**Background**
Our customer builds eight-speed rear hubs for city bicycles. It needs the planetary gear assembly that sits on the hub's axle and drives the shell. Dealers also buy it as one spare: they lift it out, dip it in oil and slide it back. We will make 200,000 a year.

**Goals**
- Eight gears with a total range of at least 275 %, and every step between 12 and 25 %.
- Torque at the wheel in lowest gear: 40 N m steady, 100 N m peak. Pedal effort is the same in all gears.
- No clicking when freewheeling.
- 5,000 km between oil dips; nothing may fall out in the hand.
- At most 600 g.
- Works cost of at most 20 euros.

**Constraints**
Heights count from the assembly's sprocket-end face.
- Height: at most 57 mm.
- Axle: 12 mm seat from 40 mm up; its 3/8 inch thread must pass.
- On the axle, a fixed sun of 48 teeth at 3 to 8.4 mm. Round it, a ring gear of 84 teeth at 8.6 to 12 mm, turned by the sprocket. Both are module 0.7, 20 degrees, cut for planet centres 22.2 mm from the axis.
- Three axle pawls, 5 mm long, centred at 17.5, 27 and 36 mm. Folded they lie within 16.5 mm across; raised they reach a 19 mm circle. The shifter raises one or none.
- A sliding clutch ring on the sprocket side, with 12 dogs 3.5 mm wide and 40 mm across, rises 2.5 mm into the assembly for direct drive.
- The shell offers two smooth hardened bores: 66.6 mm at 14 to 24 mm, and 39 mm at 40 to 48 mm.
- The shell is sealed and greased.

We turn, mill, hob, broach, grind and press in house. Suppliers cast, forge, extrude, sinter, mould plastics and metal powder, form wire, heat-treat and plate.

## Design

**Eight gears from two sets**

The axle's sun, the first ring gear and the clutch ring already suggest a low range and a direct range. If a second set gives direct drive and three increases, two times four makes eight.

A plain planet between the 48-tooth sun and the 84-tooth ring would turn the carrier at 1 / (1 + 48/84) = 0.636 of the sprocket's speed. With a top increase near 1.6, fourth gear would then lie above fifth. A stepped planet goes lower: 14 teeth on the sun and 22 on the ring give 1 / (1 + 48/14 x 22/84) = 0.527.

For the increases I could stack three simple sets, which means nine planets and three ring gears to pay for. With 6 mm teeth and 2.6 mm cheeks, above a first stage that ends at 14.8 mm, they would also reach 14.8 + 3 x 8.6 = 40.6 mm, and the shell narrows to 39 mm at 40. Instead, one planet with three steps runs on three suns, and the raised pawl chooses which sun stands still. The ring gear has 78 teeth and runs on the 14-tooth step. Suns of 48, 42 and 36 teeth on steps of 14, 18 and 29 give 1.615, 1.419 and 1.223. Profile shift brings all these pairs to the 22.2 mm centres that the hub dictates.

I take three planets a stage. There is room for four, but four evenly spaced 14-tooth steps can mesh with both the large sun and the ring gear only if 48 + 78 = 126 divides by four, and it does not. The tooth counts of the suns and ring gears all divide by three, so every planet of a stage is the same piece and goes in with its timing mark outward.

**What 100 N m does inside**

In the low range the carrier sees the full 100 N m. Each pin carries 100 / (3 x 0.0222) = 1.5 kN. In second gear the ring gear takes 100 / 1.223 = 82 N m, which puts about 1.0 kN on each 14-tooth step. I estimate the planets' root stress at up to 710 MPa at the peak and 290 in steady riding, still to be tested. That asks for hardened steel, so all gears and carriers are case-hardening steel 16MnCr5.

The upper pin bends most. With the large sun held, its load sits about 4 mm from the lower support of a 16.5 mm span, which gives 4.6 N m and some 380 MPa in a 4.97 mm pin. Hardened 100Cr6 yields above 1,500 MPa and carries that easily.

**A carrier that opens in the middle**

The suns are up to 35.3 mm across and must sit above the first stage, where a 25 mm seat supports the large one. They could not pass that seat in a one-piece carrier, so I split the carrier at 14.8 mm. The split also lets the lower half carry a 57.05 mm journal for the ring gear, whose tooth tips, at 53.5 mm, could never slide over it.

Screws would add threads and tightening to 200,000 units, and welding would heat hardened bores. I use 12 face splines instead. At the peak each carries about 390 N on a flank some 6 by 3 mm, near 20 MPa. One split ring lies in a groove that runs through the splines of both halves, under the lips of one and over those of the other. The chamfered tips start at 47.8 mm, inside the ring's 48.1 mm bore, so they spread it and it closes behind them. The price is that this joint is not meant to be opened again.

The lower carrier's splines also close the holes of the upper pins. The lower pins drop into blind holes, and a second ring of the same kind enters a groove in all three.

**Freewheels that grip a smooth bore**

Pawls would click, and smooth bores give them nothing to catch. Rollers on ramps suit both demands. Each clutch has 18: 4 x 6 mm on the carrier's neck for direct drive, and 3 x 5 mm on the ring gear for the increases. When the ring gear drives, the shell simply overruns the small clutch.

The ramp meets the track at 5.5 degrees at first grip. A roller holds if friction exceeds the tangent of half that angle, 0.048; greased steel gives about 0.1. The flats steepen as the rollers climb, to about 7 degrees at the peak. In the small clutch each roller then passes 100 / (0.0195 x 18) = 285 N, which wedges it with 285 / tan 3.5° = 4.7 kN. On 5.4 mm of contact that is about 4,000 MPa. It is the hardest-worked contact in the unit, so the cam needs a deep case, whose depth is still to be set.

A hoop spring turns each cage so that all rollers climb together. The large cage has only 0.9 mm between the ring gear's ribs and the shell, so it is a drawn steel cup of 0.35 mm. The small one has more room and is moulded in acetal, with pockets open downward so that the mould needs no slides. Both have windows narrower than their rollers, which keeps the rollers in when the unit is out of the hub.

**Making 200,000**

The cost aim decides the planets. A hob cannot run out beside a larger step, and cutting separate gears and joining them in phase means several operations on 1.2 million planets a year. Metal injection moulding forms all steps in phase in one shot. The steps only grow toward one end, and the bore is ground after hardening.

The carriers are forged, turned and milled, with windows that the cutters reach from outside. The ring gear is a forged ring. Its 57 mm bore clears the tooth roots at 56.6 mm, so a broach passes right through. The suns' hubs stay below the tooth roots so that a hob runs out. To save cost the clutch ramps stay unground. Pins are formed from wire and ground centreless, rollers are bought to DIN 5402, and the snap rings and springs come from spring steel.

**Putting it together**

I build it neck down, so that weight keeps things in place. The suns nest in the upper carrier, smallest first; then come the upper planets, their pins and the joint ring. The ring gear, with its cage, spring, rollers and rings already fitted, slides over. The lower carrier snaps in, and takes its planets, pins and pin ring. Then I turn the unit over for the small rollers, spring, cage and snap ring.

The 30 degree mouth of each sun's bore opens to 19.4 mm, wider than the raised pawls' 19, so the suns fold the pawls as a dealer lowers the unit.

**Check against the brief**

- Gears: met. They run 0.527, 0.644, 0.748, 0.851, 1, 1.223, 1.419 and 1.615; the range is 307 % (at least 275) and the steps are 13.9 to 22.3 % (12 to 25).
- Torque: to be tested, because the small clutch's 4,000 MPa is the usual static limit for rollers. How evenly its unground ramps share the load must be worked out first. The upper carrier is estimated at 450 MPa at the peak.
- No clicking: to be tested. Neither freewheel has pawls, but drag on the ring gear could still turn a sun backward over its raised axle pawl. The large cage spring must be sized so that this drag stays below the gears' friction.
- Holding together: met; every piece is captive. The 5,000 km interval is to be tested.
- Mass: met, about 530 g of 600.
- Height: met, 51.2 mm of 57.
- Hub interfaces: met on dimensions but for the axle, whose 12 mm seat has no play in the 12 mm bore until a running fit is set. Slots 4 mm wide and 2.8 deep take the dogs, notches to 19.2 mm the pawls. Free rollers stand out to 66.9 and 39.3 mm, and sink to 66.3 and 38.9 mm to enter the bores.
- Cost: not costed; that must be done before release. Moulded planets, unground ramps and snapped joints serve it.

Some weak spots stay open. The pin holes leave 1.3 mm of wall to the rim of both carriers, still to be worked out for the upper pins' 1.1 kN; the usual 1.5 diameters from centre to edge would need a 59.4 mm carrier, too wide for the first ring gear to slide over, since its teeth work on a 60.2 mm circle and reach inward from it; the second, which slides over the upper carrier, has its tooth tips at 53.5 mm. As the shell stretches and tolerances add up, the small clutch's ramp angle may reach about 8.2 degrees, an estimate that still needs a friction of only 0.072. The pin ring sees an estimated 950 MPa as it spreads over the 52 mm foot, so its steel must be chosen for that. And an upper planet put in out of phase binds, so the fitter must spin the gears before closing the carrier; the lower planets turn freely out of the hub, so their marks must be set outward before the unit slides back. Whether dealers will do that is a question the customer has yet to answer.

design.py (build123d, millimetres) builds the pieces and their assembly, and ends with product, the parts list, where each made piece names the folder of its shop programs. Its other words: bodies: what moves as one, the first standing still; joins: how the copies of a body hold; joints: a tree, each at 0 in the pose drawn; flexible: thin and springy; stops: copies that meet at the end of a range; couples: gears, screws, belts and cables; springs: their two ends; order: each copy with the way it comes from, and how far; show: about six seconds of the product at work; planet: wheels on a carrier; part_of: the larger machine; yearly: how many are made in a year; spec: the ratings, loads, sizes and flows of such a product.

FILE: design.py
"""Planet carrier unit of an 8-speed bicycle hub, standing on its sprocket end. Forward is anticlockwise from above."""
import math
from collections import namedtuple

from build123d import *


# Gears: teeth, and in modules the profile shift, the addendum and the depth at which the round root begins.
# They put all meshes on one pin circle, at contact ratios of 1.33 to 1.8
Gear = namedtuple("Gear", "teeth shift addendum depth", defaults=[0.9])
step_14, sun_48, ring_78 = Gear(14, 0.5, 0.95), Gear(48, 0.27, 0.95), Gear(78, 0.23, 1)
step_18, sun_42 = Gear(18, 1.03, 0.72, 1.2), Gear(42, 1, 1)
step_29, sun_36 = Gear(29, -0.3, 0.9), Gear(36, -0.41, 0.85)
step_22 = Gear(22, 0.3, 0.9)  # meshes with the hub's ring of 84 teeth
module, pressure_angle, backlash = 0.7, 20, 0.07  # the backlash comes off each gear
planets, pin_circle = 3, 44.4
play, end_play, edge, corner_r = 0.06, 0.1, 0.3, 0.5

# Both carriers
carrier_d, window_w, window_r = 52, 18, 3
chamber_d, window_floor = 36, 15  # the suns' room, and how far the windows cut into it
pocket_d = 50  # the round pockets for the large planet steps
splines, spline_play = 12, 0.06  # face splines between the carriers
spline_half_gap = 90 / splines + math.degrees(spline_play / pin_circle)
joint_z, spline_h, joint_groove_z = 14.8, 3.2, 15.8
groove_w, carrier_groove_d = 0.9, 48.1  # one ring locks the splines together, one holds the lower pins
hook_d, hook_lead = 49.2, 0.7  # the splines' tips: their chamfers spread the ring, which closes behind them

# Lower carrier
pin_groove_z = 1
lower_window_z, lower_ledge_z, lower_roof_z = 2.8, 8.3, 12.2
lower_pocket_r = 38.5
journal_d, spline_root_d, lower_seat_d, pin_hole_top = 57.05, 50.6, 25, 14.2
clutch_slot_w, clutch_slot_d, clutch_slot_r, clutch_lead = 4, 42.6, 1.3, 0.4  # 12 splines for the dogs of the hub's clutch ring, which reach to 40 across

# Upper carrier
upper_window_z, upper_ledge_z, upper_roof_z = 20.4, 27, 34.4
upper_pocket_r = 36.3
flange_z, oil_hole_d = 37, 5
step_d, step_z = 43.6, 39
collar_d, collar_z = 37.6, 40.6
small_cam_d, small_cam_z = 32, 46.7
neck_d, neck_z = 29, 50.5
neck_groove_d, neck_groove_z = 28, 48.7
recess_d, recess_z, boss_d, boss_h = 24.8, 46.4, 20, 0.3
sleeve_d, sleeve_z = 16.2, 51.2
axle_d = 12  # runs on the hub's axle and passes its 3/8 inch thread
upper_seat_d, upper_seat_z = 22.5, 40

# Planets and pins
pin_d, pin_tip_d = 5, 4
pin_neck_d, lower_pin_l = 3.6, 14.1
pin_neck_z, pin_neck_w = 0.6, 1.4  # wider than the carrier's groove, so that the ring enters while the pin lies on the floor of its hole
lower_steps = [(step_14, 5.6), (step_22, 3.6)]
upper_steps = [(step_14, 6.1), (step_18, 4.4), (step_29, 3.3)]
mark_d, mark_depth = 0.8, 0.3  # timing mark under the largest step

# Suns: they bear on each other and on the carriers before their teeth can reach the next planet step
sun_36_z, sun_42_z, sun_48_z = 30.7, 26.2, 20.2
sun_42_hub_d, sun_42_hub_z, sun_48_hub_d = 24, 21, 28
ratchet_teeth, ratchet_d, ratchet_root_d, ratchet_land, ratchet_slope = 12, 17, 19.2, 10, 12
mouth_d, mouth_angle = 19.4, 30  # each bore's lower mouth presses the axle's pawls down as the unit slides on
mouth_l = (mouth_d - ratchet_d) / 2 / math.tan(math.radians(mouth_angle))

# Ring gear: its bore clears the roots of the teeth, so that the broach passes right through
ring_z, ring_top, ring_top_d, tooth_lead = 12.6, 25.9, 60.4, 0.8
ring_bore_d, relief_d, ring_teeth_z = 57.2, 57, 20.2
skirt_d, skirt_groove_d, skirt_groove_z = 60.2, 59.4, 13.8
thrust_groove_d, thrust_groove_z = 57.9, 14.85  # its ring runs between the journal's top and the carriers' joint ring, and locates the gear both ways
large_cam_d, large_cam_z, large_cam_top = 64.8, 17, 22  # the ribs between the ramps back the large cage
shoulder_d, shoulder_z = 62, 23.6

# Roller clutches: the rollers' size, the hub shell's track that they grip, and their circle when the springs have pushed them right out
Clutch = namedtuple("Clutch", "roller_d roller_l track_d circle")
large, small = Clutch(3, 5, 66.6, 63.9), Clutch(4, 6, 39, 35.3)
rollers, roller_play = 18, 0.2
ramp_angle, ramp_foot = 5.5, 2  # between ramp and track where a roller first grips (7 under full load), and at the ramp's foot
small_phase = 12.5
band_d, band_z, band_top, band_t, band_r, band_play = 66, 14.8, 23.5, 0.35, 0.7, 0.3  # the large cage
band_window_w, band_window_h, band_window_z, band_notch_w = 2.8, 5.4, 19.6, 1.2
cage_d, cage_top, cage_lip_t, cage_draft, cage_r, cage_play = 38.2, 48.6, 0.9, 0.5, 0.5, 0.4  # the small cage
cage_window_w = 3.4
cage_bore_d, cage_pocket_d, cage_pocket_circle = 32.8, 4.4, 34.8

# Cage springs: hoops that turn the cages clockwise. start, wrap and preload (how much further they wrap when free) in degrees
Spring = namedtuple("Spring", "wire d z start wrap preload")
large_spring, small_spring = Spring(1, 63.2, 16.3, 116, 300, -45), Spring(0.8, 30.4, 47.2, 100, 320, 30)
spring_play, spring_knee = 0.2, 1.25  # the knee's radius in wire diameters
leg_top, leg_slot_w, tail_z = 24.5, 2, 14  # the large one's leg stands up in a slot in one rib, and its tail goes down through the cage's floor
leg_tip_d, leg_hole_l, tail_tip_d, tail_slot_w = 25.4, 3.4, 35.6, 1.2  # the small one's leg goes into the neck, and its tail out into the cage

# Snap rings: bore, outside, and the gap in degrees. The coiled ones spring on by ring_grip degrees when free, and so grip their grooves.
ring_t, ring_grip = 0.8, 4
carrier_ring = (carrier_groove_d, 52.9, 5)
large_ring = (skirt_groove_d, 61.8, 10)
thrust_ring = (51.1, thrust_groove_d, 8)
small_ring = (neck_groove_d, 34, 4)

carrier_turn, pin_ring_turn, small_ring_turn = -19, -49, -144
ring_turn = carrier_turn + 5 * 360 / ring_78.teeth


def polar(r, angle):
    return r * math.cos(math.radians(angle)), r * math.sin(math.radians(angle))


def tip_d(gear, inner=False):
    return module * (gear.teeth + 2 * gear.shift + 2 * (-gear.addendum if inner else gear.addendum))


def gear_face(gear, inner=False):
    """Involute teeth, one on +x, whose fully round roots are tangent to the flanks. inner: the room inside a ring gear, with a gap on +x."""
    alpha, way, tip = math.radians(pressure_angle), -1 if inner else 1, tip_d(gear, inner) / 2
    base = module * gear.teeth / 2 * math.cos(alpha)
    foot = max(module * (gear.teeth / 2 + gear.shift - way * gear.depth), base + 0.02)
    half = (math.pi / 2 + 2 * gear.shift * math.tan(alpha) - way * backlash / module) / gear.teeth + math.tan(alpha) - alpha
    first, last = (math.tan(math.acos(base / r)) for r in (foot, tip))
    rolls = [first + (last - first) * k / 6 for k in range(7)]
    crest, root = (0, 180 / gear.teeth)[::way]

    def across(point, angle):
        return Vector(point.X, -point.Y).rotate(Axis.Z, 2 * angle)

    with BuildLine() as tooth:
        flank = Spline(*[polar(base * math.hypot(1, roll), math.degrees(half - roll + math.atan(roll))) for roll in rolls])
        mirror(flank, Plane.XZ)
        ThreePointArc(flank @ 1, polar(tip, crest), across(flank @ 1, crest))
        TangentArc(flank @ 0, across(flank @ 0, root), tangent=-(flank % 0))
    with BuildSketch() as face:
        make_face([place * curve for place in PolarLocations(0, gear.teeth) for curve in tooth.edges()])
    return face.sketch


def turned(*corners):
    """A half section of (diameter, height) corners, revolved. A third number chamfers that corner, or rounds it if negative."""
    with BuildPart() as blank:
        with BuildSketch(Plane.XZ) as section:
            Polygon(*[(d / 2, z) for d, z, *_ in corners], align=None)
            for d, z, size in (c for c in corners if len(c) == 3):
                (chamfer if size > 0 else fillet)(section.vertices().sort_by_distance((d / 2, z, 0))[0], abs(size))
        revolve(axis=Axis.Z)
    return blank.part


def hoop(inner_d, outer_d, z, height):
    return turned((inner_d, z), (outer_d, z), (outer_d, z + height), (inner_d, z + height))


def spline_gaps(z, turn):
    """The gaps between a carrier's face splines, which have radial flanks."""
    half = spline_half_gap
    with BuildPart() as gaps:
        with BuildSketch(Plane.XY.offset(z)):
            with PolarLocations(0, splines, turn):
                Polygon(*[polar(d / 2, a) for d, a in ((chamber_d - 2, -half), (carrier_d + 2, -half), (carrier_d + 2, half), (chamber_d - 2, half))], align=None)
        extrude(amount=spline_h)
    return gaps.part


def windows(floor_z, ledge_z, roof_z, pocket_r):
    """The planets' windows: a slot for the small steps, and a round pocket over it for the large one."""
    with BuildPart() as window:
        with BuildSketch(Plane.YZ.offset(window_floor)):
            with Locations((0, (floor_z + roof_z) / 2)):
                RectangleRounded(window_w, roof_z - floor_z, window_r)
        extrude(amount=carrier_d / 2 + 1 - window_floor)
        with BuildSketch(Plane.XY.offset(ledge_z)):
            with Locations((pocket_r, 0)):
                Circle(pocket_d / 2)
        extrude(amount=roof_z - ledge_z)
    return [place * window.part for place in PolarLocations(0, planets)]


def ramp_r(clutch):
    return (clutch.track_d - clutch.roller_d) / 2 * math.cos(math.radians(ramp_angle)) - clutch.roller_d / 2


def ramp_turn(clutch):
    """Degrees from the top of a ramp, where the rollers rest out of the hub, to the normal of its flat."""
    return math.degrees(math.acos((2 * ramp_r(clutch) + clutch.roller_d) / clutch.circle))


def ramp_ends(clutch):
    """How far a roller is from that normal at the ramp's foot and at its top."""
    return [(ramp_r(clutch) + clutch.roller_d / 2) * math.tan(math.radians(angle)) for angle in (ramp_foot, ramp_turn(clutch))]


def ramps(clutch, z, height, turn=0):
    """A flat under each roller that rises clockwise. Its two round ends stop the roller, and with it the cage."""
    width, (foot, top) = clutch.roller_d + roller_play, ramp_ends(clutch)
    with BuildPart() as pockets:
        with BuildSketch(Plane.XY.offset(z)):
            with PolarLocations(ramp_r(clutch) + width, rollers, turn + ramp_turn(clutch)):
                with Locations((0, -(foot + top) / 2)):
                    RectangleRounded(2 * width, top - foot + width, width / 2)
        extrude(amount=height)
    return pockets.part


def large_spring_tips(turn=0):
    """The tips of the leg and of the tail, each one knee beyond the hoop's end."""
    r, knee, start = large_spring.d / 2, spring_knee * large_spring.wire, turn + large_spring.start
    return Vector(r, -knee, leg_top).rotate(Axis.Z, start), Vector(r, knee, tail_z).rotate(Axis.Z, start + large_spring.wrap)


def small_spring_tips(turn=0):
    start = turn + small_spring.start
    return (*polar(leg_tip_d / 2, start), small_spring.z), (*polar(tail_tip_d / 2, start - small_spring.wrap), small_spring.z)


def leg_slot_turn():
    """The large spring's leg lies against the anticlockwise flank of its slot."""
    offset = spring_knee * large_spring.wire + (leg_slot_w - large_spring.wire - spring_play) / 2
    return large_spring.start - math.degrees(2 * offset / large_spring.d)


def make_lower_carrier():
    top = joint_z + spline_h - end_play
    with BuildPart() as part:
        add(turned((chamber_d, 0, clutch_lead), (carrier_d, 0, edge), (carrier_d, lower_roof_z), (journal_d, lower_roof_z), (journal_d, joint_z, edge),
                   (spline_root_d, joint_z), (spline_root_d, joint_groove_z), (hook_d, joint_groove_z), (hook_d, top, hook_lead), (chamber_d, top),
                   (chamber_d, joint_z), (lower_seat_d, joint_z, corner_r), (lower_seat_d, lower_roof_z), (chamber_d, lower_roof_z)))
        for z in (pin_groove_z, joint_groove_z):
            add(hoop(carrier_groove_d, journal_d, z, groove_w), mode=Mode.SUBTRACT)
        add(spline_gaps(joint_z, 180 / splines), mode=Mode.SUBTRACT)
        add(windows(lower_window_z, lower_ledge_z, lower_roof_z, lower_pocket_r), mode=Mode.SUBTRACT)
        slots = PolarLocations(clutch_slot_d / 2 - clutch_slot_w, splines, 180 / splines)
        with BuildSketch(), slots:
            RectangleRounded(2 * clutch_slot_w, clutch_slot_w, clutch_slot_r)
        extrude(amount=lower_window_z, mode=Mode.SUBTRACT)
        with BuildSketch(), slots:
            SlotCenterToCenter(clutch_slot_w, clutch_slot_w + 2 * clutch_lead)
        extrude(amount=2 * clutch_lead, taper=45, mode=Mode.SUBTRACT)
        with BuildSketch():
            with PolarLocations(pin_circle / 2, planets):
                Circle(pin_d / 2)
        extrude(amount=pin_hole_top, mode=Mode.SUBTRACT)
    return part.part


def make_upper_carrier():
    with BuildPart() as part:
        add(turned((chamber_d, joint_z), (hook_d, joint_z, hook_lead), (hook_d, joint_groove_z), (carrier_d, joint_groove_z),
                   (carrier_d, flange_z, edge), (step_d, flange_z, -corner_r), (step_d, step_z, edge), (collar_d, step_z, -corner_r),
                   (collar_d, collar_z), (small_cam_d, collar_z), (small_cam_d, small_cam_z), (neck_d, small_cam_z), (neck_d, neck_z, edge), (sleeve_d, neck_z),
                   (sleeve_d, sleeve_z, edge), (axle_d, sleeve_z, edge), (axle_d, upper_seat_z), (upper_seat_d, upper_seat_z, -corner_r), (upper_seat_d, upper_roof_z, corner_r), (chamber_d, upper_roof_z)))
        add(turned((sleeve_d, recess_z + boss_h), (boss_d, recess_z + boss_h), (boss_d, recess_z), (recess_d, recess_z), (recess_d, neck_z), (sleeve_d, neck_z)), mode=Mode.SUBTRACT)
        add(hoop(carrier_groove_d, journal_d, joint_groove_z, groove_w), mode=Mode.SUBTRACT)
        add(hoop(neck_groove_d, small_cam_d, neck_groove_z, groove_w), mode=Mode.SUBTRACT)
        add(spline_gaps(joint_z, 0), mode=Mode.SUBTRACT)
        add(windows(upper_window_z, upper_ledge_z, upper_roof_z, upper_pocket_r), mode=Mode.SUBTRACT)
        add(ramps(small, collar_z, small_cam_z - collar_z, small_phase), mode=Mode.SUBTRACT)
        with BuildSketch(Plane.YZ.rotated((0, 0, small_phase + small_spring.start)).offset(neck_d / 2)):
            with Locations((0, small_spring.z)):
                Circle((small_spring.wire + spring_play) / 2)
        extrude(amount=-leg_hole_l, mode=Mode.SUBTRACT)
        for d, turn, top in ((pin_d, 0, upper_window_z), (pin_tip_d, 0, step_z), (oil_hole_d, 180 / planets, step_z)):
            with BuildSketch():
                with PolarLocations(pin_circle / 2, planets, turn):
                    Circle(d / 2)
            extrude(amount=top, mode=Mode.SUBTRACT)
    return part.part


def make_planet(steps):
    """The steps have one tooth in line, on +x."""
    with BuildPart() as part:
        z = 0
        for gear, width in steps:
            with BuildSketch(Plane.XY.offset(z)):
                add(gear_face(gear))
                Circle(pin_d / 2, mode=Mode.SUBTRACT)
            extrude(amount=width)
            z += width
        with BuildSketch(Plane.XY.offset(z - width)):
            with Locations((tip_d(gear) / 2 - 2.5 * module, 0)):
                Circle(mark_d / 2)
        extrude(amount=mark_depth, mode=Mode.SUBTRACT)
        add(turned((0, 0), (pin_d + 2 * edge, 0), (pin_d, edge), (0, edge)), mode=Mode.SUBTRACT)
    return part.part


def make_lower_planet():
    return make_planet(lower_steps)


def make_upper_planet():
    return make_planet(upper_steps)


def make_lower_pin():
    with BuildPart() as part:
        add(turned((0, 0), (pin_d - play / 2, 0, edge / 2), (pin_d - play / 2, lower_pin_l, edge / 2), (0, lower_pin_l)))
        add(hoop(pin_neck_d, pin_d, pin_neck_z, pin_neck_w), mode=Mode.SUBTRACT)
    return part.part


def make_upper_pin():
    shoulder, top = (z - joint_z - spline_h for z in (upper_roof_z - end_play, flange_z))
    with BuildPart() as part:
        add(turned((0, 0), (pin_d - play / 2, 0, edge / 2), (pin_d - play / 2, shoulder, edge), (pin_tip_d - play / 2, shoulder), (pin_tip_d - play / 2, top, edge), (0, top)))
    return part.part


def ratchet_notch():
    """One notch of a sun's bore. Its steep flank meets the axle's pawl when the sun tries to run forward."""
    return [polar(ratchet_d / 2 - 0.2, 0), polar(ratchet_root_d / 2, 0), polar(ratchet_root_d / 2, ratchet_land), polar(ratchet_d / 2 - 0.2, ratchet_land + ratchet_slope)]


def make_sun(gear, z, top, hub):
    with BuildPart() as part:
        with BuildSketch(Plane.XY.offset(z)):
            add(gear_face(gear))
        extrude(amount=top - z)
        add(hub)
        with BuildSketch():
            Circle(ratchet_d / 2)
            with PolarLocations(0, ratchet_teeth):
                Polygon(*ratchet_notch(), align=None)
        extrude(amount=upper_seat_z, mode=Mode.SUBTRACT)
        low = part.part.bounding_box().min.Z
        add(turned((0, low), (mouth_d, low), (ratchet_d, low + mouth_l), (0, low + mouth_l)), mode=Mode.SUBTRACT)
    return part.part


def make_sun_36():
    d, z, top = upper_seat_d - play, upper_roof_z - end_play, upper_seat_z - end_play
    return make_sun(sun_36, sun_36_z, z, turned((0, z), (d, z), (d, top, corner_r), (0, top)))


def make_sun_42():
    d = sun_42_hub_d - play
    return make_sun(sun_42, sun_42_z, sun_36_z - end_play, turned((0, sun_42_hub_z), (d, sun_42_hub_z, corner_r), (d, sun_42_z, -corner_r), (sun_48_hub_d, sun_42_z), (0, sun_42_z + 1)))


def make_sun_48():
    d, z, shoulder = lower_seat_d - play, lower_roof_z + end_play, joint_z + end_play
    floor, top = sun_42_hub_z - 3 * end_play, sun_42_z - end_play
    hub = turned((0, z), (d, z, edge), (d, shoulder, -corner_r), (sun_48_hub_d, shoulder), (sun_48_hub_d, sun_48_z, -corner_r), (sun_48_hub_d + 2, sun_48_z), (0, sun_48_z + 1))
    with BuildPart() as part:
        add(make_sun(sun_48, sun_48_z, top, hub))
        add(turned((0, floor), (sun_42_hub_d, floor, -corner_r), (sun_42_hub_d, top - corner_r), (sun_42_hub_d + 2 * corner_r, top), (0, top)), mode=Mode.SUBTRACT)
    return part.part


def make_ring_gear():
    pocket_h = large.roller_l + roller_play
    with BuildPart() as part:
        add(turned((ring_bore_d, ring_z, edge), (skirt_d, ring_z, corner_r), (skirt_d, large_cam_z), (large_cam_d, large_cam_z), (large_cam_d, large_cam_top),
                   (shoulder_d, large_cam_top), (shoulder_d, shoulder_z, edge), (ring_top_d, shoulder_z), (ring_top_d, ring_top, edge), (relief_d, ring_top),
                   (carrier_d + 1, ring_top - tooth_lead), (carrier_d + 1, ring_teeth_z), (relief_d, ring_teeth_z), (relief_d, thrust_groove_z), (ring_bore_d, thrust_groove_z)))
        add(hoop(skirt_groove_d, large_cam_d, skirt_groove_z, groove_w), mode=Mode.SUBTRACT)
        add(hoop(0, thrust_groove_d, thrust_groove_z, groove_w), mode=Mode.SUBTRACT)
        with BuildSketch(Plane.XY.offset(ring_teeth_z)):
            add(gear_face(ring_78, inner=True))
        extrude(amount=ring_top - ring_teeth_z, mode=Mode.SUBTRACT)
        add(ramps(large, large_cam_z, pocket_h), mode=Mode.SUBTRACT)
        with BuildSketch(Plane.XY.offset(large_cam_z)):
            with PolarLocations((large_spring.d + leg_slot_w) / 2, 1, leg_slot_turn()):
                SlotCenterToCenter(leg_slot_w, leg_slot_w)
        extrude(amount=pocket_h, mode=Mode.SUBTRACT)
    return part.part


def make_large_cage():
    with BuildPart() as part:
        with Locations((0, 0, band_z)):
            Cylinder(band_d / 2, band_top - band_z, align=(Align.CENTER, Align.CENTER, Align.MIN))
        fillet(part.edges().sort_by(Axis.Z)[0], band_r + band_t)
        offset(amount=-band_t, openings=part.faces().sort_by(Axis.Z)[-1])
        add(hoop(0, skirt_d + band_play, band_z, band_t), mode=Mode.SUBTRACT)
        for turn in range(0, 360, 360 // rollers):
            with BuildSketch(Plane.YZ.rotated((0, 0, turn)).offset(band_d / 2 - band_t)):
                with Locations((0, band_window_z)):
                    Rectangle(band_window_w, band_window_h)
                    Rectangle(band_notch_w, band_top - band_z, align=(Align.CENTER, Align.MIN))
            extrude(amount=3 * band_t, both=True, mode=Mode.SUBTRACT)
        with Locations(large_spring_tips()[1]):
            Hole((large_spring.wire + spring_play) / 2)
    return part.part


def make_small_cage():
    z, lip_z = collar_z + end_play, cage_top - cage_lip_t
    with BuildPart() as part:
        with BuildSketch(Plane.XY.offset(z)):
            Circle(cage_d / 2)
        extrude(amount=cage_top - z, taper=cage_draft)
        fillet(part.edges().sort_by(Axis.Z)[-1], cage_r)
        with BuildSketch(Plane.XY.offset(z)):
            Circle(cage_bore_d / 2)
        extrude(amount=lip_z - z, taper=cage_draft, mode=Mode.SUBTRACT)
        fillet(part.edges().filter_by_position(Axis.Z, lip_z - end_play, lip_z + end_play), cage_r)
        add(hoop(0, neck_d + cage_play, lip_z, cage_lip_t), mode=Mode.SUBTRACT)
        with BuildSketch(Plane.XY.offset(z)):
            with PolarLocations(cage_pocket_circle / 2, rollers):
                Circle(cage_pocket_d / 2)
                Rectangle(small.roller_d, cage_window_w, align=(Align.MIN, Align.CENTER))
        extrude(amount=small.roller_l + end_play, taper=cage_draft, mode=Mode.SUBTRACT)
        with BuildSketch(Plane.XY.offset(z)):
            with Locations(Rot(0, 0, small_spring.start - small_spring.wrap)):
                Rectangle(tail_tip_d / 2 + spring_play, tail_slot_w, align=(Align.MIN, Align.CENTER))
        extrude(amount=lip_z - z, mode=Mode.SUBTRACT)
    return part.part


def make_large_spring():
    r, knee = large_spring.d / 2, spring_knee * large_spring.wire
    with BuildPart() as part:
        with BuildLine() as path:
            leg = Line((r, -knee, leg_top - large_spring.z), (r, -knee, knee))
            TangentArc(leg @ 1, (r, 0), tangent=leg % 1)
            run = CenterArc((0, 0), r, 0, large_spring.wrap)
            run = TangentArc(run @ 1, run @ 1 + (run % 1 + leg % 1) * knee, tangent=run % 1)
            Line(run @ 1, run @ 1 + (leg % 1) * (large_spring.z - knee - tail_z))
        with BuildSketch(Plane(leg @ 0)):
            Circle(large_spring.wire / 2)
        sweep(path=path.line)
    return part.part


def small_spring_bends():
    """The wire in turn: the leg, its knee's angle, the hoop's angle (both clockwise), and the tail after a square knee."""
    r, knee = small_spring.d / 2, spring_knee * small_spring.wire
    first, last = (math.degrees(math.asin(knee / arm)) for arm in (r - knee, tail_tip_d / 2))
    return math.sqrt(r * r - 2 * r * knee) - leg_tip_d / 2, 90 + first, small_spring.wrap - first - last, tail_tip_d / 2 - r - knee

def make_small_spring():
    (leg, bend, wrap, tail), knee = small_spring_bends(), spring_knee * small_spring.wire
    with BuildPart() as part:
        with BuildLine() as path:
            run = Line((leg_tip_d / 2, 0), (leg_tip_d / 2 + leg, 0))
            run = JernArc(run @ 1, run % 1, knee, -bend)
            run = JernArc(run @ 1, run % 1, small_spring.d / 2, -wrap)
            run = JernArc(run @ 1, run % 1, knee, 90)
            Line(run @ 1, run @ 1 + (run % 1) * tail)
        with BuildSketch(Plane.YZ.offset(leg_tip_d / 2)):
            Circle(small_spring.wire / 2)
        sweep(path=path.line)
    return part.part


def make_snap_ring(bore, outside, gap):
    with BuildPart() as part:
        with BuildSketch(Plane.XZ.rotated((0, 0, gap / 2))):
            with Locations((bore / 2, 0)):
                Rectangle((outside - bore) / 2, ring_t, align=Align.MIN)
        revolve(axis=Axis.Z, revolution_arc=360 - gap)
    return part.part


def make_carrier_ring():
    return make_snap_ring(*carrier_ring)


def make_large_snap_ring():
    return make_snap_ring(*large_ring)


def make_thrust_ring():
    return make_snap_ring(*thrust_ring)


def make_small_snap_ring():
    return make_snap_ring(*small_ring)


def make_roller(clutch):
    with BuildPart() as part:
        Cylinder(clutch.roller_d / 2, clutch.roller_l, align=(Align.CENTER, Align.CENTER, Align.MIN))
        fillet(part.edges().filter_by(GeomType.CIRCLE), edge)
    return part.part


def at(z=0, turn=0, r=0):
    return Location((*polar(r, turn), z), (0, 0, turn))


pin_turns = [carrier_turn + 360 / planets * k for k in range(planets)]
small_turn = carrier_turn + small_phase
large_turns, small_turns = ([turn + 360 / rollers * k for k in range(rollers)] for turn in (ring_turn, small_turn))
ring_lift = (groove_w - ring_t) / 2

if __name__ == "__main__":
    lower_planet, upper_planet, lower_pin, upper_pin = make_lower_planet(), make_upper_planet(), make_lower_pin(), make_upper_pin()
    large_roller, small_roller, snap_ring = make_roller(large), make_roller(small), make_carrier_ring()
    assembly = Compound(children=[
        at(turn=carrier_turn) * make_lower_carrier(),  # Lower carrier-1
        at(turn=carrier_turn) * make_upper_carrier(),  # Upper carrier-1
        at(joint_groove_z + ring_lift, carrier_turn) * snap_ring,  # Carrier ring-1
        at(pin_groove_z + ring_lift, pin_ring_turn) * snap_ring,  # Carrier ring-2
        *[at(lower_window_z + end_play, turn, pin_circle / 2) * lower_planet for turn in pin_turns],  # Lower planet
        *[at(upper_window_z + end_play, turn, pin_circle / 2) * upper_planet for turn in pin_turns],  # Upper planet
        *[at(0, turn, pin_circle / 2) * lower_pin for turn in pin_turns],  # Lower pin
        *[at(joint_z + spline_h, turn, pin_circle / 2) * upper_pin for turn in pin_turns],  # Upper pin
        at(turn=carrier_turn) * make_sun_36(),  # Small sun-1
        at(turn=carrier_turn + 180 / sun_42.teeth) * make_sun_42(),  # Middle sun-1
        at(turn=carrier_turn + 180 / sun_48.teeth) * make_sun_48(),  # Large sun-1
        at(turn=ring_turn) * make_ring_gear(),  # Ring gear-1
        at(turn=ring_turn) * make_large_cage(),  # Large cage-1
        *[at(large_cam_z + end_play, turn, large.circle / 2) * large_roller for turn in large_turns],  # Large roller
        at(large_spring.z, ring_turn + large_spring.start) * make_large_spring(),  # Large cage spring-1
        at(skirt_groove_z + ring_lift, ring_turn + large_spring.start + large_spring.wrap) * make_large_snap_ring(),  # Large snap ring-1
        at(thrust_groove_z + ring_lift, ring_turn + 180) * make_thrust_ring(),  # Thrust ring-1
        at(turn=small_turn) * make_small_cage(),  # Small cage-1
        *[at(collar_z + end_play, turn, small.circle / 2) * small_roller for turn in small_turns],  # Small roller
        at(small_spring.z, small_turn + small_spring.start) * make_small_spring(),  # Small cage spring-1
        at(neck_groove_z + ring_lift, small_ring_turn) * make_small_snap_ring(),  # Small snap ring-1
    ])


def copies(name, count):
    return [f"{name}-{k + 1}" for k in range(count)]


def hinge(name, on, r=0, turn=0, z=0, **more):
    return {"name": name, "type": "hinge", "on": on, "moves": name, "at": [*polar(r, turn), z], "axis": [0, 0, 1], **more}


def spring_ends(name, tips, cam, cage):
    return {"copy": name, "from": [cam, list(tips[0])], "to": [cage, list(tips[1])]}


def outward(turn, way=1):
    return [*polar(way, turn), 0]


up, down = [0, 0, 1], [0, 0, -1]
case_steel, dark_steel = "case-hardening steel 16MnCr5", "#5c5a52 steel"
planet_ratio = sun_48.teeth / step_14.teeth
numbers = range(1, planets + 1)
large_travel, small_travel = (round(ramp_turn(clutch) - ramp_foot, 1) for clutch in (large, small))

product = {
    "name": "Planet carrier unit of an 8-speed bicycle hub",
    "yearly": 200000,
    "part_of": "8-speed bicycle hub",
    "pieces": {
        "Lower carrier": {"folder": "lower_carrier", "material": case_steel, "finish": dark_steel},
        "Upper carrier": {"folder": "upper_carrier", "material": case_steel, "finish": dark_steel},
        "Carrier ring": {"folder": "carrier_ring", "material": "spring steel", "finish": "steel", "flexible": True},
        # The planets' roots see 710 MPa at most at the peak torque, and 290 in steady riding.
        "Lower planet": {"folder": "lower_planet", "material": case_steel, "finish": "steel"},
        "Upper planet": {"folder": "upper_planet", "material": case_steel, "finish": "steel"},
        "Lower pin": {"folder": "lower_pin", "material": "bearing steel 100Cr6", "finish": "steel"},
        "Upper pin": {"folder": "upper_pin", "material": "bearing steel 100Cr6", "finish": "steel"},
        "Small sun": {"folder": "small_sun", "material": case_steel, "finish": "steel"},
        "Middle sun": {"folder": "middle_sun", "material": case_steel, "finish": "steel"},
        "Large sun": {"folder": "large_sun", "material": case_steel, "finish": "steel"},
        "Ring gear": {"folder": "ring_gear", "material": case_steel, "finish": dark_steel},
        "Large cage": {"folder": "large_cage", "material": "steel DC01", "finish": "#dadbd6 zinc steel"},
        "Large roller": {"bought": "cylindrical roller DIN 5402 3 x 5, hardened and ground", "material": "bearing steel 100Cr6", "finish": "steel"},
        "Large cage spring": {"folder": "large_spring", "material": "spring steel", "finish": "steel", "flexible": True},
        "Large snap ring": {"folder": "large_snap_ring", "material": "spring steel", "finish": "steel", "flexible": True},
        "Thrust ring": {"folder": "thrust_ring", "material": "spring steel", "finish": "steel", "flexible": True},
        "Small cage": {"folder": "small_cage", "material": "acetal (POM)", "finish": "white plastic"},
        "Small roller": {"bought": "cylindrical roller DIN 5402 4 x 6, hardened and ground", "material": "bearing steel 100Cr6", "finish": "steel"},
        "Small cage spring": {"folder": "small_spring", "material": "spring steel", "finish": "steel", "flexible": True},
        "Small snap ring": {"folder": "small_snap_ring", "material": "spring steel", "finish": "#8a5c38 steel", "flexible": True},
    },
    "bodies": {
        "held sun": ["Large sun-1"],
        "carrier": ["Lower carrier-1", "Upper carrier-1", *copies("Carrier ring", 2), *copies("Lower pin", planets), *copies("Upper pin", planets), "Small snap ring-1", "Small cage spring-1"],
        **{f"upper planet {k}": [f"Upper planet-{k}"] for k in numbers},
        **{f"lower planet {k}": [f"Lower planet-{k}"] for k in numbers},
        "middle sun": ["Middle sun-1"],
        "small sun": ["Small sun-1"],
        "ring gear": ["Ring gear-1", "Large snap ring-1", "Thrust ring-1", "Large cage spring-1"],
        "large cage": ["Large cage-1", *copies("Large roller", rollers)],
        "small cage": ["Small cage-1", *copies("Small roller", rollers)],
    },
    # The joint ring snaps over the chamfered splines of each carrier in turn; the other rings are pushed on over a taper sleeve, or into one
    "joins": [["Carrier ring-1", "Upper carrier-1", "snap"], ["Carrier ring-1", "Lower carrier-1", "snap"], ["Carrier ring-2", "Lower carrier-1", "snap"],
              ["Large snap ring-1", "Ring gear-1", "snap"], ["Thrust ring-1", "Ring gear-1", "snap"], ["Small snap ring-1", "Upper carrier-1", "snap"]],
    "joints": [
        hinge("carrier", "held sun", z=lower_roof_z),
        *[hinge(f"upper planet {k}", "carrier", pin_circle / 2, turn, sun_42_z) for k, turn in zip(numbers, pin_turns)],
        *[hinge(f"lower planet {k}", "carrier", pin_circle / 2, turn, lower_ledge_z) for k, turn in zip(numbers, pin_turns)],
        hinge("middle sun", "carrier", z=sun_42_z),
        hinge("small sun", "carrier", z=upper_roof_z),
        hinge("ring gear", "carrier", z=joint_z),
        hinge("large cage", "ring gear", z=band_z, range=[0, large_travel]),
        hinge("small cage", "carrier", z=cage_top, range=[0, small_travel]),
    ],
    "stops": [*[{"joint": "large cage", "at": angle, "between": ["Large roller-1", "Ring gear-1"]} for angle in (0, large_travel)],
              *[{"joint": "small cage", "at": angle, "between": ["Small roller-1", "Upper carrier-1"]} for angle in (0, small_travel)]],
    "couples": [
        *[{"follows": f"upper planet {k}", "drive": "carrier", "ratio": planet_ratio, "between": [f"Upper planet-{k}", "Large sun-1"], "planet": True} for k in numbers],
        {"follows": "ring gear", "drive": "upper planet 1", "ratio": step_14.teeth / ring_78.teeth, "between": ["Ring gear-1", "Upper planet-1"]},
        {"follows": "middle sun", "drive": "upper planet 1", "ratio": -step_18.teeth / sun_42.teeth, "between": ["Middle sun-1", "Upper planet-1"]},
        {"follows": "small sun", "drive": "upper planet 1", "ratio": -step_29.teeth / sun_36.teeth, "between": ["Small sun-1", "Upper planet-1"]},
    ],
    "springs": [spring_ends("Large cage spring-1", large_spring_tips(ring_turn), "ring gear", "large cage"),
                spring_ends("Small cage spring-1", small_spring_tips(small_turn), "carrier", "small cage")],
    # The unit is built neck down as far as the lower pins' ring, so that suns and pins stay in by their weight
    "order": [
        {"put": ["Upper carrier-1"]},
        *[{"put": [sun], "from": down, "travel": 30} for sun in ("Small sun-1", "Middle sun-1", "Large sun-1")],
        *[{"put": [f"Upper planet-{k}"], "from": outward(turn), "travel": 20} for k, turn in zip(numbers, pin_turns)],
        {"put": copies("Upper pin", planets), "from": down, "travel": 25},
        {"put": ["Carrier ring-1"], "from": down, "travel": 5},
        # The large spring is sprung into the cage and lies against its wall; grease keeps the rollers in their windows.
        # The spring's leg stands above them, so the ring gear's slot takes it first, and a turn of 5 degrees lines the ramps up with the rollers.
        {"group": "large clutch", "steps": [
            {"put": ["Large cage-1"]},
            {"put": ["Large cage spring-1"], "from": up, "travel": 12},
            *[{"put": [name], "path": [outward(turn, -3), [0, 0, 10]]} for name, turn in zip(copies("Large roller", rollers), large_turns)],
            {"put": ["Ring gear-1"], "from": up, "travel": 15},
            {"put": ["Large snap ring-1"], "from": down, "travel": 5},
            {"put": ["Thrust ring-1"], "from": down, "travel": 5}]},
        {"put": ["@large clutch"], "from": down, "travel": 20},
        {"put": ["Lower carrier-1"], "from": down, "travel": 10},
        *[{"put": [f"Lower planet-{k}"], "from": outward(turn), "travel": 20} for k, turn in zip(numbers, pin_turns)],
        {"put": copies("Lower pin", planets), "from": down, "travel": 15},
        {"put": ["Carrier ring-2"], "from": down, "travel": 5},
        {"put": copies("Small roller", rollers), "from": up, "travel": 12},
        # The small spring is spread to get its leg into the hole; the cage's slot takes its tail first, and the cage is turned until it drops over the rollers
        {"put": ["Small cage spring-1"], "from": up, "travel": 8},
        {"put": ["Small cage-1"], "from": up, "travel": 12},
        {"put": ["Small snap ring-1"], "from": up, "travel": 5},
    ],
    # 100 N m is hard pedalling in the low range. The ring gear's travel counts from the carrier: against the axle it makes 1.615 turns.
    "spec": {"size": [large.circle + large.roller_d] * 2 + [sleeve_z], "grams": 530, "loads": [{"joint": "carrier", "newton_metres": 100}],
             "work": [{"drive": "carrier", "by": "foot", "out": "ring gear", "travel": 360 * sun_48.teeth / ring_78.teeth}]},
    "show": [
        {"move": {"large cage": large_travel, "small cage": small_travel}, "seconds": 0.9},
        {"move": {"large cage": 0, "small cage": 0}, "seconds": 0.5},
        {"move": {"carrier": 360, **{f"lower planet {k}": 360 * planet_ratio for k in numbers}}, "seconds": 4.6, "steady": True},
    ],
}
